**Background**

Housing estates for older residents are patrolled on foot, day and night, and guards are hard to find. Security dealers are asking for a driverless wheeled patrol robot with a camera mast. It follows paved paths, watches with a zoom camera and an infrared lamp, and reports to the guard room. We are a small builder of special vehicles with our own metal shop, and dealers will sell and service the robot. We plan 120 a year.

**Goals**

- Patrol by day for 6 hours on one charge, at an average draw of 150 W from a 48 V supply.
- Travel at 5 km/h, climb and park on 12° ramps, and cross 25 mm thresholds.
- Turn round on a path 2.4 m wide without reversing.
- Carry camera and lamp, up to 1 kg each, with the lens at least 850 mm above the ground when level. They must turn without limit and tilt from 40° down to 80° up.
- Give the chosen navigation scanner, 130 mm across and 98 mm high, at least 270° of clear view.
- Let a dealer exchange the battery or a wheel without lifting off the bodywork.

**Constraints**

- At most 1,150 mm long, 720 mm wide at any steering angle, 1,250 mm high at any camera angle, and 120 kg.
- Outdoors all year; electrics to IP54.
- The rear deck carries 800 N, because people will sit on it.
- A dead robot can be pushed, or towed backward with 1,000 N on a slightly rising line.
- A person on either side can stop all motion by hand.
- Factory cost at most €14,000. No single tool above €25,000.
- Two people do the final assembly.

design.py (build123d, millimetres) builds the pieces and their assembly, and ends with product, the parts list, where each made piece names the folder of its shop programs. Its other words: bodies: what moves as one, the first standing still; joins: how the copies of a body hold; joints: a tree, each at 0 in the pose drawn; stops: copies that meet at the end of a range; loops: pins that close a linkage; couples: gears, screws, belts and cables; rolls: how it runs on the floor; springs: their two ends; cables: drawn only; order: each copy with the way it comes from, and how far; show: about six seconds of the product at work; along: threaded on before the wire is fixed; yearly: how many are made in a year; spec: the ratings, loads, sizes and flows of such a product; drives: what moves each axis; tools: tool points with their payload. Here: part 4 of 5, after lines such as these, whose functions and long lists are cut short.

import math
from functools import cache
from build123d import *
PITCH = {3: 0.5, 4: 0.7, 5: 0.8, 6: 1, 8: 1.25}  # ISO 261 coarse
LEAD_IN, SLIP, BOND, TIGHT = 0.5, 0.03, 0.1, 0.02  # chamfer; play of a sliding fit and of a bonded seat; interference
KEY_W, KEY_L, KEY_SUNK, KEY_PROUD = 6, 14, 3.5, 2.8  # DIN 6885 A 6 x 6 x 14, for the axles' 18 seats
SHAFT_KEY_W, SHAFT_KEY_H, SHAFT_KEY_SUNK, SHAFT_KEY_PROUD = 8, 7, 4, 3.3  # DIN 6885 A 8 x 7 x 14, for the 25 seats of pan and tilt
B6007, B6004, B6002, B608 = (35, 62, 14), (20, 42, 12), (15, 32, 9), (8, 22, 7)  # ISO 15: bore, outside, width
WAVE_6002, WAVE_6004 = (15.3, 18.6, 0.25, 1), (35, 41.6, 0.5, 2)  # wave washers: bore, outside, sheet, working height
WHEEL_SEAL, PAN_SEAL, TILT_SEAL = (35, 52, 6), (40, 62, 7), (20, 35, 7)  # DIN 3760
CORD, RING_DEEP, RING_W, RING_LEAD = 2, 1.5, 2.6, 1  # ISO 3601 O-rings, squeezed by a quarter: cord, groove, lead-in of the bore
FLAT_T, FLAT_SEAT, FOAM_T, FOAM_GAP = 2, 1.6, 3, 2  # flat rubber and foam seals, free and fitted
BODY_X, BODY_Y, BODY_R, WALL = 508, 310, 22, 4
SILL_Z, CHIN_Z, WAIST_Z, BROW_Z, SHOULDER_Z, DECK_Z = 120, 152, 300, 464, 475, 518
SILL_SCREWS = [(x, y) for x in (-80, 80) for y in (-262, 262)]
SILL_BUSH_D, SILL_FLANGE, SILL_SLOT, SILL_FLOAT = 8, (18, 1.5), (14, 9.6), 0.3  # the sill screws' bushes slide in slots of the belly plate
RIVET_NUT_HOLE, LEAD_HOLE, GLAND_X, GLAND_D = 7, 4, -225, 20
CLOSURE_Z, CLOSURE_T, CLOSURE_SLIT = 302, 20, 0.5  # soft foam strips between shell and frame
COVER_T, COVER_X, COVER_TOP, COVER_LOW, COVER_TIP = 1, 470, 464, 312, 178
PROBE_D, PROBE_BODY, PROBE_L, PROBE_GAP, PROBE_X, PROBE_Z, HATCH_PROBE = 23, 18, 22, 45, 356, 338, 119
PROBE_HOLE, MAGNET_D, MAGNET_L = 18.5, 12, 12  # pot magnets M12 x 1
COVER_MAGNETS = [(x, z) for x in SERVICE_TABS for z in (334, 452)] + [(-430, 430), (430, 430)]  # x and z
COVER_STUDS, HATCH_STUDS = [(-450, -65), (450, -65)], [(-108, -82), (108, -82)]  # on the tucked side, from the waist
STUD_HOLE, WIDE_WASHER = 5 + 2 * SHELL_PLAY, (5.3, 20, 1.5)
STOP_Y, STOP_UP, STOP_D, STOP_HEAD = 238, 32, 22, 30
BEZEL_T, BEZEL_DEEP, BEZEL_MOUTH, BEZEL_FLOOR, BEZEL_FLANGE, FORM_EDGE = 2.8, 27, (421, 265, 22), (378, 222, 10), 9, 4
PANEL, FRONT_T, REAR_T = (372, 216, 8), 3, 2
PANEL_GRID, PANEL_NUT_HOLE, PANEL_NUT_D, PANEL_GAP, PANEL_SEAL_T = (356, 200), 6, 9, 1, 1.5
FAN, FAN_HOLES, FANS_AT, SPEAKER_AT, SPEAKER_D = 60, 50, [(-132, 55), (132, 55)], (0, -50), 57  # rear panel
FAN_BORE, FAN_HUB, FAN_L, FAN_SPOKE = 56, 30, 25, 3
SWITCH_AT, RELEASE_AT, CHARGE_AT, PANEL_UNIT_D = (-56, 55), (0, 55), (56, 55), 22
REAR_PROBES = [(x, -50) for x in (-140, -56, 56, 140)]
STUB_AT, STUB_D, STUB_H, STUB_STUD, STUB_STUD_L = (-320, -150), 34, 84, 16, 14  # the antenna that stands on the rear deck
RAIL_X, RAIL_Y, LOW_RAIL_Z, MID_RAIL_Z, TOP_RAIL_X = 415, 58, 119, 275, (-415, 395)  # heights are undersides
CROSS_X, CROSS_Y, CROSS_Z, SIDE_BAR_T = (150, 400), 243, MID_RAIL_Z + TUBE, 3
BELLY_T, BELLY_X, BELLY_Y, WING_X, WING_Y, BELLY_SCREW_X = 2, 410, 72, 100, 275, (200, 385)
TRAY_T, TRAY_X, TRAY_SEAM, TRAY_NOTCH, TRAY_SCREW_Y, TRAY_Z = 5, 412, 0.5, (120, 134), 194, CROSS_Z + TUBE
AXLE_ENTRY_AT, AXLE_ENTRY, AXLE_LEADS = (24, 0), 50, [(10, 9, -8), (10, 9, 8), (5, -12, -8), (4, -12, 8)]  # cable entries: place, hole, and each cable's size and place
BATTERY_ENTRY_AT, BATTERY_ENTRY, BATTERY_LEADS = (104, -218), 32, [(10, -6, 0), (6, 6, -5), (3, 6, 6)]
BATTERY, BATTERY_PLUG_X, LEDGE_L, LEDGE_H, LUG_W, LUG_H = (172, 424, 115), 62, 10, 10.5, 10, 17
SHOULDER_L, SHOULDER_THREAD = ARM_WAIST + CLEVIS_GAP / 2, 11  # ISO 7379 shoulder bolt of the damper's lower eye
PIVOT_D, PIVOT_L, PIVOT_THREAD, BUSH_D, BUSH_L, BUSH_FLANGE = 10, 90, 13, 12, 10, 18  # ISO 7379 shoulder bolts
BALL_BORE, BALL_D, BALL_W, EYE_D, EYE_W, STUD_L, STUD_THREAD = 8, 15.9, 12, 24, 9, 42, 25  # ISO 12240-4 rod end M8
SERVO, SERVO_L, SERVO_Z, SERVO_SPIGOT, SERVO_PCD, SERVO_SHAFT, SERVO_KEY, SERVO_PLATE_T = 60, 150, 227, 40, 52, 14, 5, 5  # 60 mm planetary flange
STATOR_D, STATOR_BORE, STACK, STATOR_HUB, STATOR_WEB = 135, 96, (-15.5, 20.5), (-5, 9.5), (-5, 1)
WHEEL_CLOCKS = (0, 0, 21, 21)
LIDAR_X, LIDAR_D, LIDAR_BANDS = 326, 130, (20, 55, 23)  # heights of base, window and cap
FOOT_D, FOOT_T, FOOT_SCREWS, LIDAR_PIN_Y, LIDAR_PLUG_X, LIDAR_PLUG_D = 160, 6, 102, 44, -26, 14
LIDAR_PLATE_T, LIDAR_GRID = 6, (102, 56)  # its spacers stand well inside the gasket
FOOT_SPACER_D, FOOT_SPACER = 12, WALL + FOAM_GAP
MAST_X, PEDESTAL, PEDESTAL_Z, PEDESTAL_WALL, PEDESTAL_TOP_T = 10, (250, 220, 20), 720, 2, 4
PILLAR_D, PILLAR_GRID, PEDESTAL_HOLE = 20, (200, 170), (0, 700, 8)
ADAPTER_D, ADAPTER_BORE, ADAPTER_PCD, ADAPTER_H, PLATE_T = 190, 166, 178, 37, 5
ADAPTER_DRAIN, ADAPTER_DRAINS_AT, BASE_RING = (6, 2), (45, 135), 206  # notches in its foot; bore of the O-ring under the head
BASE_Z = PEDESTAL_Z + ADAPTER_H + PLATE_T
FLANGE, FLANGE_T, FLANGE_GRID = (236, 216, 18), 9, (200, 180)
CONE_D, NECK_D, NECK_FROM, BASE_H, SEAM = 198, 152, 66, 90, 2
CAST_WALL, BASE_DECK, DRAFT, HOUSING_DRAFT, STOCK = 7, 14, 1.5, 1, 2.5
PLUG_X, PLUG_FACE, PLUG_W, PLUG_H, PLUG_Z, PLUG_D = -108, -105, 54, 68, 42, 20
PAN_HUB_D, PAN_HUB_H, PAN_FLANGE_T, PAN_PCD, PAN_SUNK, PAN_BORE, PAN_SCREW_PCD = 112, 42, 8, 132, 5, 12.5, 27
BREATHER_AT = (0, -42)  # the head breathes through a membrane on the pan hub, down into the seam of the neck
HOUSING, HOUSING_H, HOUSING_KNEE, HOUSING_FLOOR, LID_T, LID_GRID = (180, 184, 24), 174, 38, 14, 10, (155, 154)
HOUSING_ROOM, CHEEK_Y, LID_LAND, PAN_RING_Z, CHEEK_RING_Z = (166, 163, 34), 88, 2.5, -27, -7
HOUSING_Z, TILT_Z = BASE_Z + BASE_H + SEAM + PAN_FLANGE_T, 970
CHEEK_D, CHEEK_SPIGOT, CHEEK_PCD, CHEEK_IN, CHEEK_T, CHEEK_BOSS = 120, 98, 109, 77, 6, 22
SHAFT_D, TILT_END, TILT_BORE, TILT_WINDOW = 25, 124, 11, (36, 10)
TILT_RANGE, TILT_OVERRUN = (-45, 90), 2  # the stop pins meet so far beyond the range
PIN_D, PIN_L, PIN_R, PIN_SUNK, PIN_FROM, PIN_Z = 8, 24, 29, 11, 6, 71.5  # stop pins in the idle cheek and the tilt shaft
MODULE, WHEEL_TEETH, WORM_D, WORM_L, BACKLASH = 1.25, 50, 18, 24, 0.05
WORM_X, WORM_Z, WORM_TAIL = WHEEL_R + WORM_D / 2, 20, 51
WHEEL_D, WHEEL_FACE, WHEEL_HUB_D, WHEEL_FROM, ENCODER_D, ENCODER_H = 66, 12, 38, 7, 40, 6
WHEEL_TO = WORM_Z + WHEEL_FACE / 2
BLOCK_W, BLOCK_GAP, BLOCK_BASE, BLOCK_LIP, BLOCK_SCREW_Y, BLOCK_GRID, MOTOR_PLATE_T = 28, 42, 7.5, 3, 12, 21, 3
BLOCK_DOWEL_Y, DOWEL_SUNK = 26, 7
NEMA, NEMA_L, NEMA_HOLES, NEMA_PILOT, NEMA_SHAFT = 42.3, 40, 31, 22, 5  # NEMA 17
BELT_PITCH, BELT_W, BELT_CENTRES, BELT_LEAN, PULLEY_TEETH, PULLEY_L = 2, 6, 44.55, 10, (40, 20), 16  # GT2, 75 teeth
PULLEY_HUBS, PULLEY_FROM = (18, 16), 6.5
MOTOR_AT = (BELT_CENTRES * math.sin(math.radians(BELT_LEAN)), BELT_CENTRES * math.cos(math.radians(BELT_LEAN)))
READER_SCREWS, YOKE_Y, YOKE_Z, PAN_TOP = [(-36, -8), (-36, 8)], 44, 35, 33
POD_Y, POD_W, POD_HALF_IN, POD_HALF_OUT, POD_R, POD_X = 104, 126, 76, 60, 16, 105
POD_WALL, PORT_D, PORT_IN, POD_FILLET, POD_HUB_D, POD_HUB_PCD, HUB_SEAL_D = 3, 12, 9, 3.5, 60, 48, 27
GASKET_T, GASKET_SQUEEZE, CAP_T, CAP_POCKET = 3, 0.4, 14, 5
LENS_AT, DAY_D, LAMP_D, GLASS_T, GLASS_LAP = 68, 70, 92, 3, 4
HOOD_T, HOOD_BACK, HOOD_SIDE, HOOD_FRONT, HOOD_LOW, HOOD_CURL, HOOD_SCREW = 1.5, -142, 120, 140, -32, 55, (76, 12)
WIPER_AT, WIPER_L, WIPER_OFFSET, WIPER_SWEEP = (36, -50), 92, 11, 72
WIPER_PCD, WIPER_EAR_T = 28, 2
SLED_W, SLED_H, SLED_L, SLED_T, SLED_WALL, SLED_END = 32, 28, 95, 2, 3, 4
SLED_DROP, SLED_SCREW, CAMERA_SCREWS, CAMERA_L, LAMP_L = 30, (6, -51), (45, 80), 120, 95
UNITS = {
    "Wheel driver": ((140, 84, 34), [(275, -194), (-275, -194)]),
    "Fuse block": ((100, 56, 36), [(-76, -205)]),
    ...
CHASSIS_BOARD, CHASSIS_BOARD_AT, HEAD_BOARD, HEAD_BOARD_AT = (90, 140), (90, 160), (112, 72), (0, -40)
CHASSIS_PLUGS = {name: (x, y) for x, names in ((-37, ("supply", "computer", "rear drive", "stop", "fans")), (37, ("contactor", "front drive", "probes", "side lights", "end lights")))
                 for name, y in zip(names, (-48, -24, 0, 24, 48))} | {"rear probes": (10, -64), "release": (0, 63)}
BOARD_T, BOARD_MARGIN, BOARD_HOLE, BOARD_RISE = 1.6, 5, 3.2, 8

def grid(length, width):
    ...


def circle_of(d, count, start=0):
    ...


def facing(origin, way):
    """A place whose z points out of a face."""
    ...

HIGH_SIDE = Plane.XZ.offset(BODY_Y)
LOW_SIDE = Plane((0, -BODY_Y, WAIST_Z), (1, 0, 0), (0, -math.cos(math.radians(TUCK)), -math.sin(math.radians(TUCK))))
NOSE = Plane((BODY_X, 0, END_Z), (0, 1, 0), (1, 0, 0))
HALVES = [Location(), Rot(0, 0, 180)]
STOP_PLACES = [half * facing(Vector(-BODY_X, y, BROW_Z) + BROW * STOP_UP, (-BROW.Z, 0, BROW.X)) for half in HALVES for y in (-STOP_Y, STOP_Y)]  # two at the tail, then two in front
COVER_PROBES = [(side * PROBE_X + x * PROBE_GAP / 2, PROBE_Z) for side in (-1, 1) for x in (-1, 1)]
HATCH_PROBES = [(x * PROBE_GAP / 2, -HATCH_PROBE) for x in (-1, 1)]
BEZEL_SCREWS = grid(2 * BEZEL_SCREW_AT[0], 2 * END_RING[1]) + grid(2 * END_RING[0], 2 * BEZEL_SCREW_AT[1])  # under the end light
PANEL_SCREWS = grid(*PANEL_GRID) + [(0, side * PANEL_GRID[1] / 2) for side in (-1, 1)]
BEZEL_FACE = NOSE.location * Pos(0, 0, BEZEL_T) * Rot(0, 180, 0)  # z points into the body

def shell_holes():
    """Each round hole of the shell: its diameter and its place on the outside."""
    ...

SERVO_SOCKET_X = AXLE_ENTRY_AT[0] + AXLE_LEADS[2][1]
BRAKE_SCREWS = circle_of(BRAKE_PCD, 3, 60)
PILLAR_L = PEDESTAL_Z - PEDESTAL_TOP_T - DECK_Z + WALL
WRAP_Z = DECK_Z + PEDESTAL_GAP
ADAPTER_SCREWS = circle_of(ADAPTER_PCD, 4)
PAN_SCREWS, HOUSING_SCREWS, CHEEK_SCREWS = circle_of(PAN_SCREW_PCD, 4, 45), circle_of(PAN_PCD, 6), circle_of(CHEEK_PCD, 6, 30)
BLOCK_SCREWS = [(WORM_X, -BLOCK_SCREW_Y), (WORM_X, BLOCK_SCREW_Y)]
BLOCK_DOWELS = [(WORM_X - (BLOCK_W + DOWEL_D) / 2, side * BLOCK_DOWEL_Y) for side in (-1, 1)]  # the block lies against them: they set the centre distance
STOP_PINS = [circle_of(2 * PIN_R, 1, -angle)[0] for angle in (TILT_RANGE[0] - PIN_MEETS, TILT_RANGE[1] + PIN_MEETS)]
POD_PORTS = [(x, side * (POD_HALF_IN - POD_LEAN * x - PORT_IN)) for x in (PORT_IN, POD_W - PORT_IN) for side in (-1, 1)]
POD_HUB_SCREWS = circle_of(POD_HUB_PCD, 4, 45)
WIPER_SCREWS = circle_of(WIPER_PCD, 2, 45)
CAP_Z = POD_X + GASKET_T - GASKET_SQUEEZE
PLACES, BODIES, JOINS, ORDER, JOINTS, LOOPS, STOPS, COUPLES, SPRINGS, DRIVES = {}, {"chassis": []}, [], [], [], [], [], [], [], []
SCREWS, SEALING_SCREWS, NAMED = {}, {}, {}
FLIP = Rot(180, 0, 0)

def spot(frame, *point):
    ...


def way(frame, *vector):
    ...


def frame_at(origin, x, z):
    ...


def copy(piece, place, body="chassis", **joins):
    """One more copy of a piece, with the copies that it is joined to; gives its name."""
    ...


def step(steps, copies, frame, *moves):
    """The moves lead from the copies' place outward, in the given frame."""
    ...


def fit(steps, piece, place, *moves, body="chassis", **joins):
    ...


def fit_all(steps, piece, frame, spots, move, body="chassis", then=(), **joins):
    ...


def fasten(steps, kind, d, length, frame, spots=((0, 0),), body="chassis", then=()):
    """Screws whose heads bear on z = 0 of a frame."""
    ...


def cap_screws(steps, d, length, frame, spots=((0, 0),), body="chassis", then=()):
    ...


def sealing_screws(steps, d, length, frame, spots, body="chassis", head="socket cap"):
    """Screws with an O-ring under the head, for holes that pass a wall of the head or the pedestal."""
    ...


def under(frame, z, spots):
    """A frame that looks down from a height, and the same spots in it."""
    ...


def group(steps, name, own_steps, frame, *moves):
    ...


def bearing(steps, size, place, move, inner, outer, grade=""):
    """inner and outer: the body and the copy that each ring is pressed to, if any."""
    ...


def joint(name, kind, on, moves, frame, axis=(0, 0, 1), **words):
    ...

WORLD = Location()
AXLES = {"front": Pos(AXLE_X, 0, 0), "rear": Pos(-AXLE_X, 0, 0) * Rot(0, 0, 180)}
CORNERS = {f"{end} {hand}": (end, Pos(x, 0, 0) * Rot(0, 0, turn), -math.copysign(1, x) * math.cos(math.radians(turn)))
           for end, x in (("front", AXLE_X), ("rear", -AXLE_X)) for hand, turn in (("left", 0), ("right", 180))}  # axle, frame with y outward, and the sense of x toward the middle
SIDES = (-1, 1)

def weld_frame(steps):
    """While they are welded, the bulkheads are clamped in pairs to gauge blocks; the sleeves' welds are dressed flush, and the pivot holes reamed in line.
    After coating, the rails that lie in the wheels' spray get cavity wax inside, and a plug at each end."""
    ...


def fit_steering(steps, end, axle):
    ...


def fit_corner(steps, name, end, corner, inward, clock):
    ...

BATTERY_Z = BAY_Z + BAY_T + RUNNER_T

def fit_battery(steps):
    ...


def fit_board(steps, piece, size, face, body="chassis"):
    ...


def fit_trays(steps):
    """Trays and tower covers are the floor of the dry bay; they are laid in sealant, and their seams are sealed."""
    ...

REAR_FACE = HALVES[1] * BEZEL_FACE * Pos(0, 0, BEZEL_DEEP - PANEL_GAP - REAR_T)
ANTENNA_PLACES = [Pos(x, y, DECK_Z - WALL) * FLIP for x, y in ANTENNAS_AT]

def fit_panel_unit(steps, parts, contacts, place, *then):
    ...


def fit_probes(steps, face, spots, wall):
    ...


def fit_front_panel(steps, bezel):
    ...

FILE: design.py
def fit_rear_panel(steps, bezel):
    """It comes out with all that it carries, for the fans' filters and the switches."""
    own, inside, floor = [], (0, 0, 30), REAR_FACE * Pos(0, 0, REAR_T + PANEL_GAP)
    fit_all(steps, "Panel nut", *under(floor, 0, PANEL_SCREWS), (0, 0, 20), crimp=bezel)
    fit(steps, "Panel seal", floor * Pos(0, 0, -(PANEL_GAP + PANEL_SEAL_T) / 2), (0, 0, -40))
    panel = fit(own, "Rear panel", REAR_FACE)
    fit_all(own, "Fan cowl", REAR_FACE * Rot(0, 180, 0), FANS_AT, (0, 0, 30), glue=panel)  # laid in polyurethane sealant
    fit_all(own, "Fan", REAR_FACE * Pos(0, 0, REAR_T), FANS_AT, inside)  # one blows into the dry bay, and one out of it
    fasten(own, "TAPPING", 4.2, 38, REAR_FACE * Pos(0, 0, REAR_T + FAN_L), [(x + dx, y + dy) for x, y in FANS_AT for dx, dy in grid(FAN_HOLES, FAN_HOLES)])
    fit(own, "Speaker", REAR_FACE * Pos(*SPEAKER_AT, REAR_T), inside, glue=panel)
    for piece, at in (("Main switch", SWITCH_AT), ("Release socket", RELEASE_AT), ("Charge socket", CHARGE_AT)):
        fit_panel_unit(own, [piece], f"{piece} contacts", REAR_FACE * Pos(at) * Rot(0, 180, 0))
    fit_probes(own, *under(REAR_FACE, 0, REAR_PROBES), REAR_T)
    group(steps, "rear panel", own, REAR_FACE, (0, 0, -80))
    fasten(steps, "ISO7380", 4, 16, *under(REAR_FACE, 0, PANEL_SCREWS))


def fit_shell(steps):
    own, inside, bezels = [], (0, 0, 70), []
    shell = fit(own, "Shell", WORLD)
    fit_all(own, "Rivet nut", *under(WORLD, SILL_Z, SILL_SCREWS), (0, 0, 20), crimp=shell)
    for half in HALVES:
        high = half * HIGH_SIDE.location
        NAMED[half, "cover"] = fit_all(own, "Magnet", high, COVER_MAGNETS, (0, 0, MAGNET_L + 2))
        for at in COVER_MAGNETS:
            fit(own, "Magnet nut", high * Pos(*at, -WALL) * FLIP, (0, 0, 120))
        fit(own, "Side light", half * LOW_SIDE.location, (0, 0, 10), glue=shell)
        fit(own, "Cover seal", high * Pos(0, 0, -(FOAM_T + FOAM_GAP) / 2), (0, 0, 10), glue=shell)
    strips = [fit(own, "Side closure", half, (0, -120, 0), (2 * BODY_X + 10, 0, 0), glue=shell) for half in HALVES]
    for half in HALVES:
        bezels.append(fit(own, "Bezel", half * BEZEL_FACE, (0, 0, -40)))
        fasten(own, "WOOD", 3, 12, *under(half * BEZEL_FACE, 0, BEZEL_SCREWS))
        fit(own, "End light", half * NOSE.location * Pos(0, 0, BEZEL_T), (0, 0, 10), glue=bezels[-1])
        fit(own, "End closure", half, (-60, 0, 0), (0, 0, -CLOSURE_Z), glue=[shell, *strips])
    fit_front_panel(own, bezels[0])
    fit_rear_panel(own, bezels[1])
    for place in STOP_PLACES:
        fit_panel_unit(own, ["Stop button", "Stop button head"], "Stop button contacts", place, way(place.inverse(), -math.copysign(120, place.position.X), 0, 0), way(place.inverse(), 0, -place.position.Y, 0), way(place.inverse(), 0, 0, -400))
    for place in ANTENNA_PLACES:
        fit(own, "Antenna", place, inside, glue=shell)
    fit(own, "Cable gland", Pos(GLAND_X, 0, DECK_Z), (0, 0, 15))
    fit(own, "Gland nut", Pos(GLAND_X, 0, DECK_Z - WALL) * FLIP, (0, 0, 15))
    fit(own, "Stub antenna", Pos(*STUB_AT, DECK_Z), (0, 0, STUB_STUD_L + 1))
    fit(own, "Antenna nut", Pos(*STUB_AT, DECK_Z - WALL) * FLIP, (0, 0, 15))
    group(steps, "shell", own, WORLD, (0, 0, PEDESTAL_Z - SILL_Z + 10))
    flange = LOW_RAIL_Z - BELLY_T - SILL_FLOAT
    fit_all(steps, "Sill bush", Pos(0, 0, flange), SILL_SCREWS, (0, 0, -10))
    fasten(steps, "ISO7380", 5, 20, *under(WORLD, flange - SILL_FLANGE[1], SILL_SCREWS))


def fit_cover(steps, own, cover, low, studs, aside, probes, *moves):
    """Welds on a cover's studs, sets its probes, and hangs it on the shell; the hand comes up beside the tyre, so far aside of each stud."""
    fit_all(own, "Weld stud", *under(low, 0, studs), (0, 0, 10), weld=cover)
    fit_probes(own, *probes, COVER_T)
    group(steps, f"{cover} with probes", own, *moves)
    for x, y in studs:
        for piece, z in (("Wide washer", -WALL), ("Wing nut", -WALL - WIDE_WASHER[2])):
            place = low * Pos(x, y, z) * FLIP
            fit(steps, piece, place, (0, 0, 17), (aside if x > 0 else -aside, 0, 0), (0, 0, 45), way(place.inverse(), 0, 0, -CROSS_Z / 2))


def fit_covers(steps):
    """Covers and hatches show no fasteners. Their wing nuts are reached from below; a push on a stud then lifts the edge for the fingers, and the probes unplug."""
    for half in HALVES:
        own, high, low = [], half * HIGH_SIDE.location, half * LOW_SIDE.location
        cover = fit(own, "Side cover", half * Pos(0, -BODY_Y, WAIST_Z) * Rot(0, 0, 180), magnet=NAMED[half, "cover"])
        fit_cover(steps, own, cover, low, COVER_STUDS, -14, (high * Pos(0, 0, COVER_T), COVER_PROBES), high, (0, 0, PROBE_L + 10))
        own = []
        fit_cover(steps, own, fit(own, "Battery hatch", low), low, HATCH_STUDS, 32, (low * Pos(0, 0, COVER_T), HATCH_PROBES), low, (0, 0, PROBE_L + 10))


def fit_lidar(steps):
    own, deck = [], Pos(LIDAR_X, 0, DECK_Z + FOAM_GAP)
    seat = deck * Pos(0, 0, LIDAR_PLATE_T)
    fit_all(steps, "Foot spacer", deck * Pos(0, 0, -FOOT_SPACER), grid(*LIDAR_GRID), (0, 0, 10))
    fit(steps, "Lidar gasket", deck * Pos(0, 0, -(FOAM_T + FOAM_GAP) / 2), (0, 0, 10))
    fit(steps, "Lidar plate", deck, (0, 0, 10))
    fasten(steps, "ISO10642", 5, 20, seat, grid(*LIDAR_GRID))
    foot = fit(own, "Lidar foot", seat)
    fit_all(own, "Dowel", seat, [(0, side * LIDAR_PIN_Y) for side in SIDES], (0, 0, 10), press=foot)
    bands = [copy(piece, seat * Pos(0, 0, FOOT_T + sum(LIDAR_BANDS[:k]))) for k, piece in enumerate(("Lidar base", "Lidar window", "Lidar cap"))]
    step(own, bands, seat, (0, 0, 20))
    fasten(own, "ISO7380", 6, 12, seat * FLIP)
    group(steps, "lidar", own, seat, (0, 0, 20))
    fasten(steps, "ISO7380", 5, 12, seat * Pos(0, 0, FOOT_T), grid(FOOT_SCREWS, FOOT_SCREWS))


MAST = Pos(MAST_X, 0, 0)


def fit_pedestal(steps):
    own, tall = [], (0, 0, PILLAR_L + 10)
    fit(steps, "Pedestal seal", MAST * Pos(0, 0, DECK_Z), tall)
    wrap = fit(own, "Pedestal wrap", MAST * Pos(0, 0, WRAP_Z))
    fit(own, "Pedestal top", MAST * Pos(0, 0, PEDESTAL_Z - PEDESTAL_TOP_T), (0, 0, 10), weld=wrap)
    fit(own, "Vent membrane", MAST * facing((PEDESTAL[0] / 2 - PEDESTAL_WALL, *PEDESTAL_HOLE[:2]), (-1, 0, 0)), (0, 0, 10), glue=wrap)
    fit(own, "Adapter", MAST * Pos(0, 0, PEDESTAL_Z), (0, 0, 10))
    sealing_screws(own, 5, 16, *under(MAST, PEDESTAL_Z - PEDESTAL_TOP_T, ADAPTER_SCREWS))
    group(steps, "pedestal", own, MAST, tall)
    sealing_screws(steps, 8, 20, MAST * Pos(0, 0, PEDESTAL_Z), grid(*PILLAR_GRID), head="button head")
    fit(steps, "Base plate", MAST * Pos(0, 0, BASE_Z), (0, 0, 10))
    fasten(steps, "ISO10642", 5, 16, MAST * Pos(0, 0, BASE_Z), ADAPTER_SCREWS)
    fit(steps, "Base O-ring", MAST * Pos(0, 0, BASE_Z - RING_DEEP + CORD / 2), (0, 0, 10))


PAN = MAST * Pos(0, 0, HOUSING_Z - PAN_FLANGE_T + PAN_HUB_H)  # top of the pan hub
TILT = frame_at((MAST_X, 0, TILT_Z), (-1, 0, 0), (0, -1, 0))  # middle of the tilt shaft
CHEEK = TILT * Pos(0, 0, -CHEEK_IN)  # inner face of the drive cheek
LID = MAST * Pos(0, 0, HOUSING_Z + HOUSING_H)
HEAD_BOARD_FACE = LID * Pos(HEAD_BOARD_AT) * FLIP
SOCKET = MAST * facing((PLUG_FACE, 0, BASE_Z + PLUG_Z), (-1, 0, 0))
WHEEL_KEY = Pos((SHAFT_D - SLIP) / 2 - SHAFT_KEY_SUNK, 0, WHEEL_FROM + KEY_L / 2 + 1)


def motor_face(face):
    """Where the motor plate lies on the worm block; z runs along the worm."""
    return face * frame_at((WORM_X, -BLOCK_GAP / 2 - B608[2], WORM_Z), (1, 0, 0), (0, -1, 0))


def fit_worm_drive(steps, axis, face, wheel, *moves):
    own, worm_body, rotor, plate, out = [], f"{axis} worm", f"{axis} rotor", motor_face(face), (0, 0, 20)
    middle, motor = plate * Pos(0, 0, -BLOCK_GAP / 2 - B608[2]), plate * Pos(MOTOR_AT)
    carrier = fit(own, "Worm block", face * Pos(WORM_X, 0, 0), body="turret")
    spindle = []
    worm = fit(spindle, "Worm", middle, body=worm_body)
    bearing(spindle, B608, middle * Pos(0, 0, BLOCK_GAP / 2), (0, 0, 35), (worm_body, worm), ("turret", carrier))
    bearing(spindle, B608, middle * Pos(0, 0, -BLOCK_GAP / 2 - B608[2]), (0, 0, -10), (worm_body, worm), ("turret", carrier))
    group(own, worm_body, spindle, plate, (0, 0, 60))
    fit(own, "Motor plate", plate, (0, 0, 30), body="turret")
    cap_screws(own, 3, 8, plate * Pos(0, 0, MOTOR_PLATE_T), grid(BLOCK_GRID, BLOCK_GRID), "turret")
    stepper = [copy("Stepper motor", motor, "turret"), copy("Stepper shaft", motor, rotor)]
    step(own, stepper, motor, (0, 0, -30))
    cap_screws(own, 3, 6, motor * Pos(0, 0, MOTOR_PLATE_T), grid(NEMA_HOLES, NEMA_HOLES), "turret")
    pulleys = []
    for piece, place, body, seat in (("Worm pulley", plate, worm_body, B608[0] / 2), ("Motor pulley", motor, rotor, NEMA_SHAFT / 2 - 0.5)):
        pulleys.append(fit(own, piece, place * Pos(0, 0, PULLEY_FROM), out, body=body))
        fasten(own, "ISO4026", 4, 5, place * facing((seat + 5, 0, PULLEY_FROM + 3.5), (1, 0, 0)), body=body)
    belt = copy("Belt", plate * Pos(0, 0, PULLEY_FROM + 11.5) * Rot(0, 0, 90 - BELT_LEAN), "turret")
    own.append({"put": [belt], "in_place": "wound"})  # the endless belt is laid over both pulleys, and tightened by sliding the motor
    group(steps, f"{axis} drive", own, face, *moves)
    sealing_screws(steps, 5, 20, *under(face, -12, BLOCK_SCREWS), "turret")
    joint(worm_body, "hinge", "turret", worm_body, middle)
    joint(rotor, "hinge", "turret", rotor, motor)
    COUPLES.append({"follows": worm_body, "drive": axis, "ratio": -WHEEL_TEETH if axis == "pan" else WHEEL_TEETH, "between": [worm, wheel]})
    COUPLES.append({"follows": rotor, "drive": worm_body, "between": pulleys[::-1], "belt": belt})
    # 0.3 N m at most, through 100:1 at 40%; there is no brake, but the worm locks itself
    DRIVES.append({"joint": axis, "by": stepper, "rated": 6, "peak": 12, "speed": {"pan": 60, "tilt": 40}[axis], "brake": True})


def fit_dowels_and_reader(steps, face, carrier):
    fit_all(steps, "Dowel", face * Pos(0, 0, -DOWEL_SUNK), BLOCK_DOWELS, (0, 0, 10), "turret", press=carrier)
    fit(steps, "Encoder head", face, (0, 0, 10), body="turret")
    cap_screws(steps, 3, 12, face * Pos(0, 0, ENCODER_H + 1), READER_SCREWS, "turret")


def fit_cheek(steps, piece, face):
    own, driven = [], piece == "Drive cheek"
    cover = fit(own, piece, face, body="turret")
    if not driven:
        fit(own, "Tilt wave washer", face * Pos(0, 0, -B6004[2] - WAVE_6004[3]), (0, 0, 20), body="turret")
    bearing(own, B6004, face * Pos(0, 0, -B6004[2] - (1 if driven else 0)), (0, 0, 20), ("pods", None), ("turret", cover if driven else None))
    fit(own, "Tilt seal", face * Pos(0, 0, 0.5 - CHEEK_BOSS + TILT_SEAL[2]) * FLIP, (0, 0, 10), body="turret", press=cover)
    fit(own, "Cheek O-ring", face * Pos(0, 0, CHEEK_RING_Z), (0, 0, 10), body="turret")
    if driven:
        fit_dowels_and_reader(own, face, cover)
    else:
        fit_all(own, "Stop pin", face * Pos(0, 0, -PIN_SUNK), STOP_PINS, (0, 0, 15), "turret", press=cover)
    group(steps, piece.lower(), own, face, (0, 0, -60))
    cap_screws(steps, 4, 12, *under(face, CHEEK_IN - CHEEK_Y - CHEEK_T, CHEEK_SCREWS), "turret")


def pod_frames(side):
    """A pod's tube, and its front with x toward the robot's left."""
    origin = (MAST_X, side * POD_Y, TILT_Z)
    return frame_at(origin, (0, side, 0), (side, 0, 0)), frame_at(origin, (0, 1, 0), (1, 0, 0))


def fit_pod(steps, side):
    (tube_, front), own, out = pod_frames(side), [], (0, 0, 10)
    hub = frame_at((MAST_X, side * (POD_Y + POD_WALL), TILT_Z), (-1, 0, 0), (0, side, 0))
    fit(own, "Pod tube", tube_, body="pods")
    for piece, z in (("Hub seal", (FLAT_SEAT - FLAT_T) / 2), ("Pod hub", 0)):
        fit(own, piece, hub * Pos(0, 0, z), (0, 0, 5), (POD_X + POD_HUB_D, 0, 0), body="pods")
    sealing_screws(own, 4, 10, *under(hub, -POD_WALL, POD_HUB_SCREWS), "pods")
    group(steps, f"pod tube {side}", own, hub, (0, 0, 30))
    fasten(steps, "ISO4026", 6, 10, hub * facing((B6004[0] - 1, 0, TILT_END - POD_Y - POD_WALL - 6), (1, 0, 0)), body="pods")

    own, face = [], front * Pos(0, 0, CAP_Z)
    lens, (cap_, glass, core) = face * Pos(side * LENS_AT, 0, CAP_POCKET), {1: ("Lamp cap", "Lamp window", "Infrared lamp"), -1: ("Day cap", "Camera window", "Zoom camera")}[side]
    cap_ = fit(own, cap_, face, body="pods")
    fit(own, "Camera sled", lens, (0, 0, -10), body="pods")
    cap_screws(own, 3, 8, *under(lens, -SLED_END, [(x * SLED_SCREW[0], SLED_SCREW[1]) for x in SIDES]), "pods")
    NAMED[side, "camera"] = fit(own, core, lens, (0, 0, 140 * side), body="pods")
    fit(own, glass, lens * Pos(0, 0, CAP_T - CAP_POCKET - GLASS_T), out, body="pods", glue=cap_)
    cap_screws(own, 3, 6, lens * frame_at((0, -SLED_DROP - SLED_T, 0), (0, 0, -1), (0, -1, 0)), [(z, 0) for z in CAMERA_SCREWS], "pods")
    if side < 0:
        pivot = face * Pos(-WIPER_AT[0], WIPER_AT[1], CAP_POCKET)
        motor = [copy("Wiper motor", pivot, "pods"), copy("Wiper shaft", pivot, "wiper")]
        step(own, motor, pivot, (0, 0, -30))
        cap_screws(own, 3, 6, *under(pivot, -WIPER_EAR_T, WIPER_SCREWS), "pods")
        arm = pivot * Pos(0, 0, CAP_T - CAP_POCKET)
        step(own, [copy(piece, arm, "wiper") for piece in ("Wiper arm", "Wiper blade")], arm, out)
        fasten(own, "ISO4026", 4, 5, arm * facing((-1.5 - 5, 0, 5), (-1, 0, 0)), body="wiper")
        joint("wiper", "hinge", "pods", "wiper", pivot, range=[0, WIPER_SWEEP])
        DRIVES.append({"joint": "wiper", "by": motor, "rated": 0.3, "peak": 0.6, "speed": 120})
    ends = [tube_, tube_ * FLIP][::side]  # front and rear
    for end in ends:
        fit(steps, "Pod gasket", end * Pos(0, 0, POD_X - GASKET_SQUEEZE / 2), out, body="pods")
    group(steps, f"pod front {side}", own, face, (0, 0, 130))
    fit(steps, "Rear cap", ends[1] * Pos(0, 0, CAP_Z), out, body="pods")
    for end in ends:
        cap_screws(steps, 4, 20, end * Pos(0, 0, CAP_Z + CAP_T - 4.5), POD_PORTS, "pods")
    fit(steps, "Left hood" if side > 0 else "Right hood", front, (0, 120, 0), body="pods")
    fasten(steps, "ISO7380", 4, 8, tube_ * frame_at((POD_W + HOOD_T, HOOD_SCREW[1], 0), (0, 0, 1), (1, 0, 0)), [(z * HOOD_SCREW[0], 0) for z in SIDES], "pods")


def fit_head(steps):
    own, up = [], (0, 0, 150)
    joint("pan", "hinge", "chassis", "turret", PAN)
    joint("tilt", "hinge", "turret", "pods", TILT, range=list(TILT_RANGE))
    fit(own, "Housing", MAST * Pos(0, 0, HOUSING_Z), body="turret")

    hub_steps = []
    hub = fit(hub_steps, "Pan hub", PAN, body="turret")
    for k in (1, 2):
        bearing(hub_steps, B6007, PAN * Pos(0, 0, -3 - k * B6007[2]), (0, 0, -PAN_HUB_H), ("chassis", None), ("turret", hub))
    fit(hub_steps, "Pan circlip", PAN * Pos(0, 0, -5 - 2 * B6007[2]), (0, 0, -15), body="turret")
    fit(hub_steps, "Pan seal", PAN * Pos(0, 0, 0.5 - PAN_HUB_H), (0, 0, -10), body="turret", press=hub)
    fit(hub_steps, "Pan O-ring", PAN * Pos(0, 0, PAN_RING_Z), (0, 0, PAN_HUB_H), body="turret")
    fit(hub_steps, "Vent membrane", PAN * Pos(BREATHER_AT), (0, 0, 10), body="turret", glue=hub)
    fit_dowels_and_reader(hub_steps, PAN, hub)
    fit(hub_steps, "Standoff M4x35", PAN * Pos(0, YOKE_Y, 0), (0, 0, 10), body="turret")
    shaft = fit(hub_steps, "Pan shaft", PAN, (0, 0, -80))
    fit(hub_steps, "Pan washer", PAN * Pos(0, 0, -3), (0, 0, 40))
    fit(hub_steps, "Encoder ring", PAN * Pos(0, 0, WHEEL_FROM - ENCODER_H), (0, 0, 40), glue=shaft)
    fit(hub_steps, "Shaft key", PAN * WHEEL_KEY, (10, 0, 0), press=shaft)
    pan_wheel = fit(hub_steps, "Worm wheel", PAN, (0, 0, 40))
    fit(hub_steps, "Pan nut", PAN * Pos(0, 0, WHEEL_TO), (0, 0, 10))
    ring = PAN * Pos(0, 0, PAN_TOP)
    step(hub_steps, [copy("Slip ring", ring, glue=shaft), copy("Slip ring rotor", ring, "turret")], ring, (0, 0, 30))
    fit(hub_steps, "Yoke", PAN * Pos(0, 0, YOKE_Z), (0, 0, 10), body="turret")
    cap_screws(hub_steps, 4, 8, PAN * Pos(0, YOKE_Y, YOKE_Z + SLED_T), body="turret")
    group(own, "pan bearing", hub_steps, PAN, (0, 0, -90))
    cap_screws(own, 5, 16, *under(PAN, 5 - PAN_HUB_H, HOUSING_SCREWS), "turret")

    fit_cheek(own, "Drive cheek", CHEEK)
    shaft_steps = []
    shaft = fit(shaft_steps, "Tilt shaft", TILT, body="pods")
    fit(shaft_steps, "Stop pin", TILT * facing((-PIN_FROM, 0, PIN_Z), (-1, 0, 0)), (0, 0, 10), body="pods", press=shaft)
    fit(shaft_steps, "Tilt circlip", CHEEK * Pos(0, 0, WHEEL_TO), (0, 0, -80), body="pods")
    fit(shaft_steps, "Shaft key", CHEEK * WHEEL_KEY, (10, 0, 0), body="pods", press=shaft)
    tilt_wheel = fit(shaft_steps, "Worm wheel", CHEEK, (0, 0, -80), body="pods")
    fit(shaft_steps, "Encoder ring", CHEEK * Pos(0, 0, WHEEL_FROM - ENCODER_H), (0, 0, -60), body="pods", glue=shaft)
    group(own, "tilt shaft", shaft_steps, TILT, (0, 0, 2 * TILT_END))
    fit_cheek(own, "Idle cheek", TILT * Rot(0, 180, 0) * Pos(0, 0, -CHEEK_IN))
    fit_worm_drive(own, "pan", PAN, pan_wheel, (7, 0, 0), up)
    fit_worm_drive(own, "tilt", CHEEK, tilt_wheel, (7, 0, 0), (0, -120, 0))

    lid_steps = []
    fit(lid_steps, "Lid", LID, body="turret")
    fit_board(lid_steps, "Head board", HEAD_BOARD, HEAD_BOARD_FACE, "turret")
    fit(lid_steps, "Lid gasket", LID * Pos(0, 0, (FLAT_SEAT - FLAT_T) / 2), (0, 0, -30), body="turret")
    group(own, "lid", lid_steps, LID, (0, 0, 40))
    cap_screws(own, 4, 16, LID * Pos(0, 0, LID_T - 4), grid(*LID_GRID), "turret")

    fit(own, "Head base", MAST * Pos(0, 0, BASE_Z), (0, 0, -20))
    cap_screws(own, 5, 20, *under(MAST, BASE_Z + BASE_H - BASE_DECK + 1, PAN_SCREWS))
    fit(own, "Head socket", SOCKET, (0, 0, 15))
    for side in SIDES:
        fit_pod(own, side)
    group(steps, "head", own, MAST, (0, 0, 20))
    cap_screws(steps, 6, 25, MAST * Pos(0, 0, BASE_Z + FLANGE_T), grid(*FLANGE_GRID))
    for x, y in grid(*FLANGE_GRID):
        fit(steps, "Lock nut M6", MAST * Pos(x, y, BASE_Z - PLATE_T) * FLIP, (0, 0, 14), (0, -y, 0))
    step(steps, [copy("Head plug", SOCKET * Pos(0, 0, 5.5)), copy("Head plug boot", SOCKET * Pos(0, 0, 63.5))], SOCKET, (0, 0, 15))


# Every screw and nut in metal but the wing nuts is set in a threadlocker that also seals, and the motors' covers, trays, tower covers and bezels in sealant; neither is listed as a join
weld_frame(ORDER)
for axle_name, axle_place in AXLES.items():
    fit_steering(ORDER, axle_name, axle_place)
for (corner_name, corner_data), wheel_clock in zip(CORNERS.items(), WHEEL_CLOCKS):
    fit_corner(ORDER, corner_name, *corner_data, wheel_clock)
for fit_next in (fit_battery, fit_trays, fit_shell, fit_lidar, fit_pedestal, fit_head, fit_covers):
    fit_next(ORDER)


def thread(d, start, end, male=False, pitch=None):
    return {"male": male, "d": d, "pitch": pitch or PITCH[d], "from": list(start), "to": list(end)}


def holes(d, spots, top, bottom):
    return [thread(d, (x, y, top), (x, y, bottom)) for x, y in spots]


def bought(name, material, finish, grams, *threads, **words):
    return {"bought": name, "material": material, "finish": finish, "grams": grams, **({"threads": list(threads)} if threads else {}), **words}


def fine(d, start, end, male=False):
    return thread(d, (0, 0, start), (0, 0, end), male, 1.5)


PALE, SLATE, WHITE, BLACK = "#c9d3e4 paint", "#4f5a74 paint", "#f2f2f4 paint", "#1c1d21 paint"
S235, SHEET, BAR, STAINLESS = "mild steel S235", "aluminium 5052-H32", "aluminium 6061-T6", "stainless steel 303"
MADE = {
    ("PA6", PALE): ["Shell"],
    ("steel DC01", SLATE): ["Side cover"],
    ("steel DC01", PALE): ["Battery hatch"],
    ("ABS", "#8d96ad plastic"): ["Bezel"],
    ("ABS", "black plastic"): ["Tower cover"],
    ("PA12", "black plastic"): ["Fan cowl"],
    ("PC", "#3a3c6c plastic"): ["Front panel"],
    (SHEET, SLATE): ["Rear panel", "Pedestal wrap", "Pedestal top"],
    (S235, BLACK): ["Low rail", "Mid rail", "Top rail", "Post", "Cross tube", "Crush sleeve", "Bulkhead", "Servo plate", "Deck bar", "Tail bar", "Side bar", "Tow eye"],
    (SHEET, BLACK): ["Belly plate", "Liner", "Base plate"],
    (SHEET, "aluminium"): ["Power tray", "Computer tray", "Battery tray", "Battery stop", "Motor plate", "Yoke"],
    ("acetal (POM)", "black plastic"): ["Runner", "Damper spacer"],
    ("FR4", "green plastic"): ["Chassis board", "Head board"],
    (BAR, BLACK): ["Wishbone", "Upright", "Adapter"],
    (BAR, "aluminium"): ["Spring seat", "Camera sled", "Tie rod", "Rim", "Pillar", "Lidar foot", "Lidar plate", "Foot spacer", "Worm block", "Pod hub"],
    (STAINLESS, "stainless steel"): ["Ball spacer", "Ball post", "Sill bush", "Pan shaft", "Pan washer", "Tilt shaft"],
    ("steel C45", "zinc steel"): ["Steering arm", "Axle"],
    ("alloy steel 42CrMo4", "zinc steel"): ["Crank"],
    ("alloy steel 42CrMo4", "blackened steel"): ["Worm"],
    ("spring steel", BLACK): ["Spring"],
    ("rubber NR", "black rubber"): ["Tyre"],
    ("rubber EPDM", "black rubber"): ["Pod gasket", "Lid gasket", "Hub seal", "Battery pad"],
    ("foam", "black rubber"): ["Pedestal seal", "Lidar gasket", "Cover seal", "Panel seal", "Side closure", "End closure"],  # soft closed-cell EPDM, 15 kPa at a third squeezed
    (BAR, "#e4e6ee paint"): ["Hub cover", "Inner cover"],
    ("aluminium A356", WHITE): ["Head base", "Housing"],
    (BAR, WHITE): ["Pan hub", "Lid", "Drive cheek", "Idle cheek", "Rear cap", "Lamp cap", "Day cap"],
    ("aluminium 6063-T6", WHITE): ["Pod tube"],
    (SHEET, WHITE): ["Left hood", "Right hood"],
}
PIECES = {name: {"folder": name.lower().replace(" ", "_"), "material": material, "finish": finish} for (material, finish), names in MADE.items() for name in names}
PIECES["Pan shaft"]["threads"] = [fine(SHAFT_D, WHEEL_TO - 0.5, PAN_TOP, True)]
PIECES["Shell"]["threads"] = [thread(d, spot(place, 0, 0, 0), spot(place, 0, 0, -WALL), pitch=1) for d, place in shell_holes() if d == MAGNET_D]
DARK_SCREWS = ("Cap screw M5x12", "Cap screw M6x25")  # those of the hub covers and of the head's flange
A2 = {"material": "stainless steel", "finish": "stainless steel"}  # all screws, and the nuts and washers in the wet, are A2-70
PIECES |= {name: {"bought": f"{kind} {'M' * kind.startswith('ISO')}{d}x{length}", **A2} for name, (kind, d, length) in SCREWS.items()}
for dark in DARK_SCREWS:
    PIECES[dark]["finish"] = "blackened stainless steel"
PIECES |= {name: bought(f"self-sealing {head} screw with O-ring under the head, thread M{d}, {length} long", "stainless steel", "stainless steel", round(d * d * (length + 2 * d) / 170, 1),
                        thread(d, (0, 0, 0), (0, 0, -length), True)) for name, (head, d, length) in SEALING_SCREWS.items()}
PIECES |= {f"Bearing {number} {ring} ring": {"bought": f"BEARING {number}"} for number in (608, 6004) for ring in ("inner", "outer")}

SERVO_NAME = "sealed steering servo 48 V 200 W with driver, absolute encoder and 50:1 planetary gearbox, 60 flange, keyed shaft 14"
MOTOR_NAME = "outer-rotor brushless hub motor kit 148 x 36, 48 V 420 W, with Hall sensors, its stator on a keyed carrier"
BRAKE_NAME = "spring-applied twin-disc brake 90 x 23, 24 V 15 W, 16 N m"
JOINT_NAME = "stainless lined spherical plain bearing GE 8 FW to ISO 12240-1, 8 x 19 x 11"
DAMPER_NAME = "coil-over damper 143 long, 20 stroke, with bump buffer"
ROD_END_NAME = "heat-treated lined rod end ISO 12240-4, male M8, ball bore 8"
STEPPER_NAME = "stepper motor NEMA 17, 40 long, 24 V 1.5 A, 0.42 N m, flatted shaft 5"
LIDAR_NAME = "16-beam lidar 130 x 98, 24 V 9 W, Ethernet"
SLIP_RING_NAME = "capsule slip ring 12.4, 6 x 2 A and Ethernet, rotor with two flats"
WIPER_NAME = "wiper gear motor 20 x 48 with two ears, 12 V 2 W, output swings 72 degrees, sealed neck 8 and flatted shaft 4, with park switch on two leads of its own"
ARM_NAME = "camera wiper arm 90 with rubber blade, bore 4"
STOP_NAME = "sealed emergency stop button 22, head 30, twist release, 2 normally closed contacts 24 V 6 A"
SWITCH_NAME = "sealed battery switch 48 V 100 A for a 22 hole"
RELEASE_NAME = "sealed 4-pin socket 24 V 6 A with screw cap for a 22 hole, with a 2 m hand lead that ends in a spring-return switch, 2 normally open contacts"
CHARGE_NAME = "sealed charge socket 58 V 15 A with rain flap, for a 22 hole"
PLUG_NAME = "sealed circular plug M20, 12 pins, with bend relief"
PIECES |= {
    "Bearing 6007 inner ring": bought("ball bearing 6007-2RS, 35 x 62 x 14", "bearing steel", "bright steel", 55),
    "Bearing 6007 outer ring": bought("ball bearing 6007-2RS, 35 x 62 x 14", "bearing steel", "bright steel", 100),
    "Bearing 6007 C3 inner ring": bought("ball bearing 6007-2RS C3, 35 x 62 x 14", "bearing steel", "bright steel", 55),
    "Bearing 6007 C3 outer ring": bought("ball bearing 6007-2RS C3, 35 x 62 x 14", "bearing steel", "bright steel", 100),

    "Bearing 6002 inner ring": bought("ball bearing 6002-2RS C3, 15 x 32 x 9", "bearing steel", "bright steel", 10),
    "Bearing 6002 outer ring": bought("ball bearing 6002-2RS C3, 15 x 32 x 9", "bearing steel", "bright steel", 20),
    "Wheel wave washer": bought("wave spring washer for bearing 626, 18.6 x 15.3 x 0.25, 25 N", "spring steel", "bright steel", 0.172, flexible=True),
    "Tilt wave washer": bought("wave spring washer for bearing 6004, 41.6 x 35 x 0.5, 75 N", "spring steel", "bright steel", 1.558, flexible=True),
    "Ball joint ring": bought(JOINT_NAME, "stainless steel 420", "stainless steel", 5.5),
    "Ball joint ball": bought(JOINT_NAME, "stainless steel 420", "stainless steel", 10),
    "Ball joint circlip": bought("lugless retaining ring for bore 19, 1 thick", "stainless spring steel 301", "stainless steel", 0.7, flexible=True),
    "Pivot bolt": bought("ISO 7379 shoulder bolt, hardened stainless, shoulder 10 by 90, thread M8", "stainless steel 420", "stainless steel", 70, thread(8, (0, 0, -PIVOT_L), (0, 0, -PIVOT_L - PIVOT_THREAD), True)),
    "Pivot washer": {"bought": "ISO7089 M10", **A2},
    "Pivot nut": {"bought": "ISO7040 M8", **A2},
    "Stop pin": {"bought": "ISO2338 8x24"},
    "Weld stud": bought("weld stud M5 x 20, ISO 13918 PT, steel 4.8, copper plated", "mild steel S235", "copper plated steel", 2.61, thread(5, (0, 0, 2), (0, 0, 20), True)),
    "Wide washer": bought("mudguard washer 5.3 x 20 x 1.5", "stainless steel", "stainless steel", 3.4),
    "Wing nut": {"bought": "DIN315 M5", **A2},
    "Panel nut": bought("blind rivet nut M4, flat head, sheet 2-4, aluminium", "aluminium", "aluminium", 0.5, thread(4, (0, 0, -6), (0, 0, -11))),
    "Axle cable entry": bought("split cable entry grommet for a 50 hole, four cables to 10, IP54", "TPE", "dark grey rubber", 18),
    "Battery cable entry": bought("split cable entry grommet for a 32 hole, three cables to 10, IP54", "TPE", "dark grey rubber", 10),
    "Worm wheel": bought("throated worm wheel, module 1.25, 50 teeth, for a one-start right-hand worm 18, bore 25 H7 with keyway 8 JS9 to DIN 6885", "phosphor bronze", "bronze", 295),
    "Lock nut M8": {"bought": "ISO4035 M8", **A2},
    "Lock nut M6": {"bought": "ISO7040 M6", **A2},
    "Clinch nut": {"bought": "CLINCH M5"},
    "Dowel": {"bought": "ISO2338 4x12"},
    "Magnet": bought("sealed pot magnet, threaded M12x1, 12 long, holds 28 N", "zinc steel", "nickel", 10, thread(MAGNET_D, (0, 0, 0), (0, 0, -MAGNET_L), True, 1)),
    "Magnet nut": {"bought": "ISO4035 M12x1"},
    "Washer": bought("heavy washer to DIN 7349, 5.3 x 15 x 2", "stainless steel", "stainless steel", 2.4),
    "Cable clip": bought("nylon P-clip 10 mm, 10 wide, M4, black", "PA6", "black plastic", 0.9),
    "Cheek O-ring": {"bought": f"ORING {CHEEK_SPIGOT - 2 * RING_DEEP:g}x{CORD}"},
    "Pan O-ring": {"bought": f"ORING {PAN_HUB_D - 2 * RING_DEEP:g}x{CORD}"},
    "Base O-ring": {"bought": f"ORING {BASE_RING}x{CORD}"},
    "Low rail plug": bought("ribbed plug for square tube 25 x 25, wall 2", "LDPE", "black plastic", 3),
    "Mid rail plug": bought("ribbed plug for square tube 25 x 25, wall 1.5", "LDPE", "black plastic", 3),
    "Vent membrane": bought("adhesive vent membrane 20, on a polyester ring", "PET", "black plastic", 0.1),
    "Key": bought("round-ended key 6 by 6 by 14 to DIN 6885", "steel C45", "bright steel", 3.6),
    "Shaft key": bought("round-ended key 8 by 7 by 14 to DIN 6885", "steel C45", "bright steel", 5.4),
    "Rivet nut": bought("blind rivet nut M5, flat head, sheet 3-5.5, steel", "zinc steel", "zinc steel", 2.2, thread(5, (0, 0, -9), (0, 0, -14.5))),
    "Shoulder screw": bought("ISO 7379 shoulder bolt, hardened stainless, shoulder 8 by 35, thread M6", "stainless steel 420", "stainless steel", 21, thread(6, (0, 0, -SHOULDER_L), (0, 0, -SHOULDER_L - SHOULDER_THREAD), True)),
    "Standoff M3x8": bought("brass board standoff M3, 8 high, stud 6", "brass", "brass", 1.8, thread(3, (0, 0, 0), (0, 0, -6), True), thread(3, (0, 0, 8), (0, 0, 2))),
    "Standoff M4x35": bought("brass standoff M4, 35 high, stud 6", "brass", "brass", 12, thread(4, (0, 0, 0), (0, 0, -6), True), thread(4, (0, 0, YOKE_Z), (0, 0, YOKE_Z - 8))),
    "Pan nut": bought("slotted shaft nut KM5 to DIN 981, M25x1.5, 38 x 7", "steel C45", "bright steel", 30, fine(SHAFT_D, 7, 0)),
    "Gland nut": bought("hex lock nut M20x1.5, 24 across flats, 4 high", "PA6", "black plastic", 1, fine(20, 4, 0)),
    "Axle circlip": bought("circlip to DIN 471 for shaft 18", "spring steel", "blackened spring steel", 1.1, flexible=True),
    "Journal circlip": bought("circlip to DIN 471 for shaft 35", "spring steel", "blackened spring steel", 4, flexible=True),
    "Tilt circlip": bought("circlip to DIN 471 for shaft 25", "spring steel", "blackened spring steel", 1.9, flexible=True),
    "Pan circlip": bought("circlip to DIN 472 for bore 62", "spring steel", "blackened spring steel", 12, flexible=True),
    "Wheel seal": bought("rotary shaft seal 35 x 52 x 6, type A, nbr", "rubber NBR", "black rubber", 12),
    "Pan seal": bought("rotary shaft seal 40 x 62 x 7, type A, nbr", "rubber NBR", "black rubber", 20),
    "Tilt seal": bought("rotary shaft seal 20 x 35 x 7, type A, nbr", "rubber NBR", "black rubber", 8),
    "Pivot bush": bought("flanged plain bush 10 x 12 x 10, flange 18, plastic", "filled pa6 with solid lubricant", "dark grey plastic", 0.7),
    "Rod end": bought(ROD_END_NAME, "alloy steel 42CrMo4", "zinc steel", 21.7, thread(8, (0, -STUD_L, 0), (0, STUD_THREAD - STUD_L, 0), True)),
    "Rod end ball": bought(ROD_END_NAME, "bearing steel", "chrome", 10.3),
    "Damper body": bought(DAMPER_NAME, "aluminium", "black paint", 86),
    "Damper rod": bought(DAMPER_NAME, "steel", "chrome", 55),
    "Damper buffer": bought(DAMPER_NAME, "rubber NR", "black rubber", 2),
    "Steering servo": bought(SERVO_NAME, "steel", "black paint", 1700, *holes(5, circle_of(SERVO_PCD, 4, 45), 0, 10)),
    "Steering servo shaft": bought(SERVO_NAME, "steel", "bright steel", 50),
    "Wheel stator": bought(MOTOR_NAME, "electrical steel", "copper", 1800, *holes(4, BRAKE_SCREWS, *STATOR_WEB[::-1])),
    "Wheel magnet ring": bought(MOTOR_NAME, "steel", "nickel", 670),
    "Wheel brake": bought(BRAKE_NAME, "steel", "zinc steel", 580),
    "Wheel brake disc": bought(BRAKE_NAME, "aluminium", "dark grey paint", 75),
    "Wheel encoder ring": bought("magnetic encoder ring 72 x 82 x 7, 128 poles", "ferrite", "dark grey plastic", 30),
    "Wheel encoder head": bought("magnetic encoder read head 5 V, 4096 counts", "PA6", "black plastic", 4),
    "Battery": bought("sealed lithium iron phosphate battery 48 V 20 Ah with 40 A fuse, protection, thermistor, CAN and hold-down ledges", "aluminium", "black paint", 11000),
    "Wheel driver": bought("sealed dual brushless driver 48 V, 2 x 30 A, CAN", "aluminium", "black paint", 480),
    "Contactor": bought("contactor 48 V 100 A with 24 V coil and mirror contact", "PA6", "black plastic", 300),
    "Safety relay": bought("two-channel safety relay 24 V 2 W with cross-short and feedback monitoring, 4 outputs 6 A", "PA6", "#e0b820 plastic", 190),
    "Drive fuse block": bought("fuse block 58 V, 4 ways with minus bar, fuses 2 x 20 A and 2 x 7.5 A", "PA6", "#b0281e plastic", 120),
    "Fuse block 24 V": bought("fuse block 32 V, 6 ways with minus bar, fuses 7.5 A and 5 x 2 A", "PA6", "#b0281e plastic", 70),
    "Charge fuse": bought("covered fuse holder 58 V with 15 A fuse and minus terminal", "PA6", "#b0281e plastic", 35),
    "Charge diode": bought("potted ideal-diode module 60 V 20 A", "aluminium", "black paint", 45),
    "Reserve battery": bought("lithium iron phosphate buffer pack 24 V 1.5 Ah with charger, 4 A fuse, protection and thermistor", "ABS", "black plastic", 420),
    "Radar": bought("sealed 77 GHz obstacle radar, 120 by 40 degrees, 12 V 2 W, CAN", "PBT", "black plastic", 110),
    "Fuse block": bought("fuse block 58 V 100 A with minus bar, fuses 40 A and 2 x 7.5 A", "PA6", "#b0281e plastic", 180),
    "Converter 24 V": bought("sealed DC converter 48 V to 24 V 10 A", "aluminium", "aluminium", 330),
    "Converter 12 V": bought("sealed DC converter 48 V to 12 V 10 A", "aluminium", "aluminium", 330),
    "Computer": bought("navigation computer 12 V 45 W with CAN, Ethernet and audio", "aluminium", "dark grey paint", 1300),
    "Router": bought("5G router 12 V 8 W", "steel", "dark grey paint", 380),
    "Ethernet switch": bought("Ethernet switch 5 ports, 24 V 3 W, with a passive power output for the lidar", "steel", "#27406e paint", 220),
    "Inertial unit": bought("sealed inertial unit 5 V 0.5 W, USB", "aluminium", "#d0701e paint", 50),
    "Microphone": bought("sealed electret microphone 10 x 8", "aluminium", "black plastic", 2),
    "Speaker": bought("weatherproof speaker 65, 8 ohm 5 W", "steel", "black plastic", 90),
    "Fan": bought("potted axial fan 60 x 60 x 25, 24 V 2 W, 38 m3/h, with a finger guard and snap-on dust filter on its inner face", "PBT", "black plastic", 60),
    "Antenna": bought("adhesive 5G antenna 110 x 26", "ABS", "black plastic", 20),
    "Stub antenna": bought("sealed stud-mount Wi-Fi and GNSS antenna 34 x 84, M16x1.5, with foot gasket", "ASA", "#1c2536 plastic", 70, fine(STUB_STUD, 0, -STUB_STUD_L, True)),
    "Antenna nut": bought("hex lock nut M16x1.5, 22 across flats, 4 high", "PA6", "black plastic", 0.9, fine(STUB_STUD, 4, 0)),
    "Ultrasonic probe": bought("sealed ultrasonic probe M18, 24 V 0.2 W, RS-485, with two plug sockets", "ABS", "#20242e plastic", 14, thread(PROBE_BODY, (0, 0, 0), (0, 0, -PROBE_L), True, 1)),
    "Probe nut": bought("hex lock nut M18x1, 22 across flats, 4 high", "PA6", "black plastic", 0.7, thread(PROBE_BODY, (0, 0, 4), (0, 0, 0), False, 1)),
    "Side light": bought("LED neon ring 7 x 2.5, 24 V 4 W, for the hatch", "PVC", "#f4f8ff plastic", 18),
    "End light": bought("LED neon ring 7 x 2.5, 24 V 7 W, for the end panel", "PVC", "#f4f8ff plastic", 30),
    "Stop button": bought(STOP_NAME, "PA6", "#e0b820 plastic", 14, fine(STOP_D, 0, -13, True)),
    "Stop button head": bought(STOP_NAME, "PA6", "#d0202a plastic", 10),
    "Stop button contacts": bought(STOP_NAME, "PA6", "black plastic", 30, fine(STOP_D, -WALL, -14)),
    "Main switch": bought(SWITCH_NAME, "PA6", "#d0202a plastic", 25, fine(PANEL_UNIT_D, 0, -13, True)),
    "Main switch contacts": bought(SWITCH_NAME, "PA6", "black plastic", 90, fine(PANEL_UNIT_D, -REAR_T, -14)),
    "Release socket": bought(RELEASE_NAME, "brass", "nickel", 40, fine(PANEL_UNIT_D, 0, -13, True)),
    "Release socket contacts": bought(RELEASE_NAME, "PA6", "black plastic", 35, fine(PANEL_UNIT_D, -REAR_T, -14)),
    "Charge socket": bought(CHARGE_NAME, "PA6", "black plastic", 25, fine(PANEL_UNIT_D, 0, -13, True)),
    "Charge socket contacts": bought(CHARGE_NAME, "PA6", "black plastic", 40, fine(PANEL_UNIT_D, -REAR_T, -14)),
    "Cable gland": bought("cable gland M20x1.5 for 7 to 13", "PA6", "black plastic", 10, fine(GLAND_D, 0, -11, True)),
    "Lidar base": bought(LIDAR_NAME, "aluminium", "aluminium", 450, thread(6, (0, 0, 0), (0, 0, 9))),
    "Lidar window": bought(LIDAR_NAME, "PC", "#12244e plastic", 450),
    "Lidar cap": bought(LIDAR_NAME, "aluminium", "#c8ccd6 paint", 150),
    "Head socket": bought("sealed circular socket M20, 12 pins", "brass", "nickel", 30, fine(PLUG_D, 0, -9, True), thread(PLUG_D, (0, 0, 5), (0, 0, 16), True, 1)),
    "Head plug": bought(PLUG_NAME, "brass", "nickel", 60, thread(PLUG_D, (0, 0, 0), (0, 0, 10.5), False, 1)),
    "Head plug boot": bought(PLUG_NAME, "rubber CR", "black rubber", 12),
    "Slip ring": bought(SLIP_RING_NAME, "PA6", "black plastic", 8),
    "Slip ring rotor": bought(SLIP_RING_NAME, "PA6", "black plastic", 2),
    "Encoder ring": bought("absolute magnetic encoder ring on a steel carrier, 25 x 40 x 6", "steel", "dark grey plastic", 32),
    "Encoder head": bought("absolute magnetic encoder read head 3.3 V, SPI", "PA6", "black plastic", 6),
    "Stepper motor": bought(STEPPER_NAME, "steel", "black paint", 270, *holes(3, grid(NEMA_HOLES, NEMA_HOLES), 0, -4.5)),
    "Stepper shaft": bought(STEPPER_NAME, "steel", "bright steel", 4.5),
    "Worm pulley": bought("timing pulley GT2, 40 teeth, 6 mm belt, bore 8", "aluminium 6061", "aluminium", 14.7, thread(4, (B608[0] / 2, 0, 3.5), (PULLEY_HUBS[0] / 2, 0, 3.5))),
    "Motor pulley": bought("timing pulley GT2, 20 teeth, 6 mm belt, bore 5", "aluminium 6061", "aluminium", 5.5, thread(4, (NEMA_SHAFT / 2, 0, 3.5), (PULLEY_HUBS[1] / 2, 0, 3.5))),
    "Belt": bought("timing belt round-tooth 2 mm, 6 wide, endless, 150 long, 75 teeth", "rubber", "black rubber", 1.2, flexible=True),
    "Zoom camera": bought("30x zoom camera block 12 V 5 W, Ethernet", "aluminium", "black plastic", 330, *[thread(3, (0, -SLED_DROP, -z), (0, 6 - SLED_DROP, -z)) for z in CAMERA_SCREWS]),
    "Infrared lamp": bought("infrared lamp 850 nm, 8 diodes with lenses and driver, 12 V 10 W", "aluminium", "#b9bde0 paint", 300, *[thread(3, (0, -SLED_DROP, -z), (0, 6 - SLED_DROP, -z)) for z in CAMERA_SCREWS]),
    "Camera window": bought("coated glass window 70 x 3", "glass", "#14161e plastic", 29),
    "Lamp window": bought("toughened glass window 92 x 3", "glass", "clear", 50),
    "Wiper motor": bought(WIPER_NAME, "steel", "zinc steel", 60),
    "Wiper shaft": bought(WIPER_NAME, "stainless steel", "stainless steel", 3),
    "Wiper arm": bought(ARM_NAME, "aluminium", "black paint", 16, thread(4, (-2, 0, 5), (-8, 0, 5))),
    "Wiper blade": bought(ARM_NAME, "rubber EPDM", "black rubber", 0.4),
}


# ---------------------------------------------------------------- cables

CABLES = []
POWER, SIGNAL, DATA = "#e06a1c rubber", "black rubber", "#7c828c rubber"


def cable(d, finish, *corners, body="chassis"):
    """A cable through corners, bent at four diameters; the name of a body says what carries it from there on."""
    points, carriers = [], []
    for corner in corners:
        if isinstance(corner, str):
            body = corner
        elif not points or (Vector(*corner) - points[-1]).length > 0.5:
            points.append(Vector(*corner))
            carriers.append(body)
    legs = [b - a for a, b in zip(points, points[1:])]
    wanted = [0, *(4 * d * math.tan(math.radians(a.get_angle(b) / 2)) for a, b in zip(legs, legs[1:])), 0]
    share = [min(1, 0.98 * leg.length / (a + b + 1e-9)) for leg, a, b in zip(legs, wanted, wanted[1:])]
    back = [0, *(t * min(a, b) for t, a, b in zip(wanted[1:], share, share[1:])), 0]
    through = []
    for k, leg in enumerate(legs):
        along = leg.normalized()
        ends = [(carriers[k], points[k] + along * back[k]), (carriers[k + 1], points[k + 1] - along * back[k + 1])]
        short = (ends[1][1] - ends[0][1]).length < d
        through += [[on, [round(c, 1) for c in point], [round(c, 3) for c in along]] for on, point in ([ends[k > 0]] if short and len(legs) > 1 else ends)]
    CABLES.append({"d": d, "finish": finish, "through": through})


def port(name, along, which=0):
    """A socket on top of a unit."""
    (_, _, high), spots = UNITS[name]
    return spots[which][0] + along, spots[which][1], TRAY_Z + TRAY_T + high + 8


def plug(name, aside=0):
    x, y = CHASSIS_PLUGS[name]
    return CHASSIS_BOARD_AT[0] + x, CHASSIS_BOARD_AT[1] + y + aside, TRAY_Z + TRAY_T + BOARD_RISE + BOARD_T


def link(d, finish, start, end, z, *via):
    """Up from one socket, across at a height, and down into another."""
    lead_in, lead_out = ([*p] if isinstance(p, list) else [p] for p in (start, end))
    cable(d, finish, *lead_in, *[(x, y, z) for x, y, *_ in (lead_in[-1], *via, lead_out[0])], *lead_out)


def run(frame, *points):
    return [spot(frame, *point) for point in points]


def contact_top(at, aside=0):
    return spot(REAR_FACE, at[0] + aside, at[1] + 19, 28)


def servo_port(axle, lead):
    """Down through a tower cover to a socket of the servo."""
    return spot(AXLES[axle], SERVO_SOCKET_X, AXLE_LEADS[lead][2], SERVO_Z + SERVO_L)


def from_battery(lead):
    """From the battery's plug up through the tray."""
    (_, dx, dy), top = BATTERY_LEADS[lead], BATTERY_Z + BATTERY[2] - 12
    low, high = (BATTERY_PLUG_X + dx, -BATTERY[1] / 2 - 12 + dy), (BATTERY_ENTRY_AT[0] + dx, BATTERY_ENTRY_AT[1] + dy)
    return [(*low, top), (*low, top + 18), (*high, TRAY_Z - 21)]


def from_below(frame, hole, *points):
    """Down through a hole in a closure strip, to a unit in the wet part of the body."""
    return [spot(frame, *hole, points[0][2]), *points]


def wire_power():
    link(10, POWER, from_battery(0), contact_top(SWITCH_AT, -8), 452, (20, -170), (-380, -170))
    link(6, POWER, from_battery(1), port("Charge fuse", -8), 395)
    link(6, POWER, port("Charge fuse", 8), port("Charge diode", 8), 392)
    link(6, POWER, port("Charge diode", -8), contact_top(CHARGE_AT), 470, (110, -20), (-400, -20))
    link(10, POWER, contact_top(SWITCH_AT, 8), port("Fuse block", -38), 432, (-390, -130), (-190, -150))
    link(10, POWER, port("Fuse block", 0), port("Contactor", -19, 0), 440)
    link(10, POWER, port("Contactor", 6, 0), port("Contactor", -10, 1), 440)
    link(10, POWER, port("Contactor", 19, 1), port("Drive fuse block", -24), 440)
    link(5, POWER, port("Fuse block", 38), port("Converter 24 V", -36), 400)
    link(5, POWER, port("Fuse block", -18), port("Converter 12 V", -40), 400)
    link(7, POWER, port("Drive fuse block", 24), port("Wheel driver", -58, 0), 410, (120, -190))
    link(7, POWER, port("Drive fuse block", -10), port("Wheel driver", 58, 1), 412, (-20, -235), (-170, -235))
    link(5, POWER, port("Drive fuse block", 12), servo_port("front", 2), 432, (210, -150))
    link(5, POWER, port("Drive fuse block", 2), servo_port("rear", 2), 462, (-200, -100))
    link(5, SIGNAL, port("Converter 24 V", 36), port("Fuse block 24 V", -17), 400)
    link(5, SIGNAL, port("Fuse block 24 V", -10), plug("supply"), 420, (110, -100), (110, -10))
    link(4, SIGNAL, port("Fuse block 24 V", -3), port("Safety relay", 26), 405)
    link(4, SIGNAL, port("Fuse block 24 V", 4), port("Ethernet switch", 50), 426, (110, -80), (-110, 100))
    link(3, SIGNAL, port("Fuse block 24 V", 11), port("Reserve battery", 30), 412, (100, -90))
    link(5, SIGNAL, port("Converter 12 V", 0), port("Computer", -20), 456)
    link(4, SIGNAL, port("Converter 12 V", 36), port("Router", -50), 428, (70, 90))
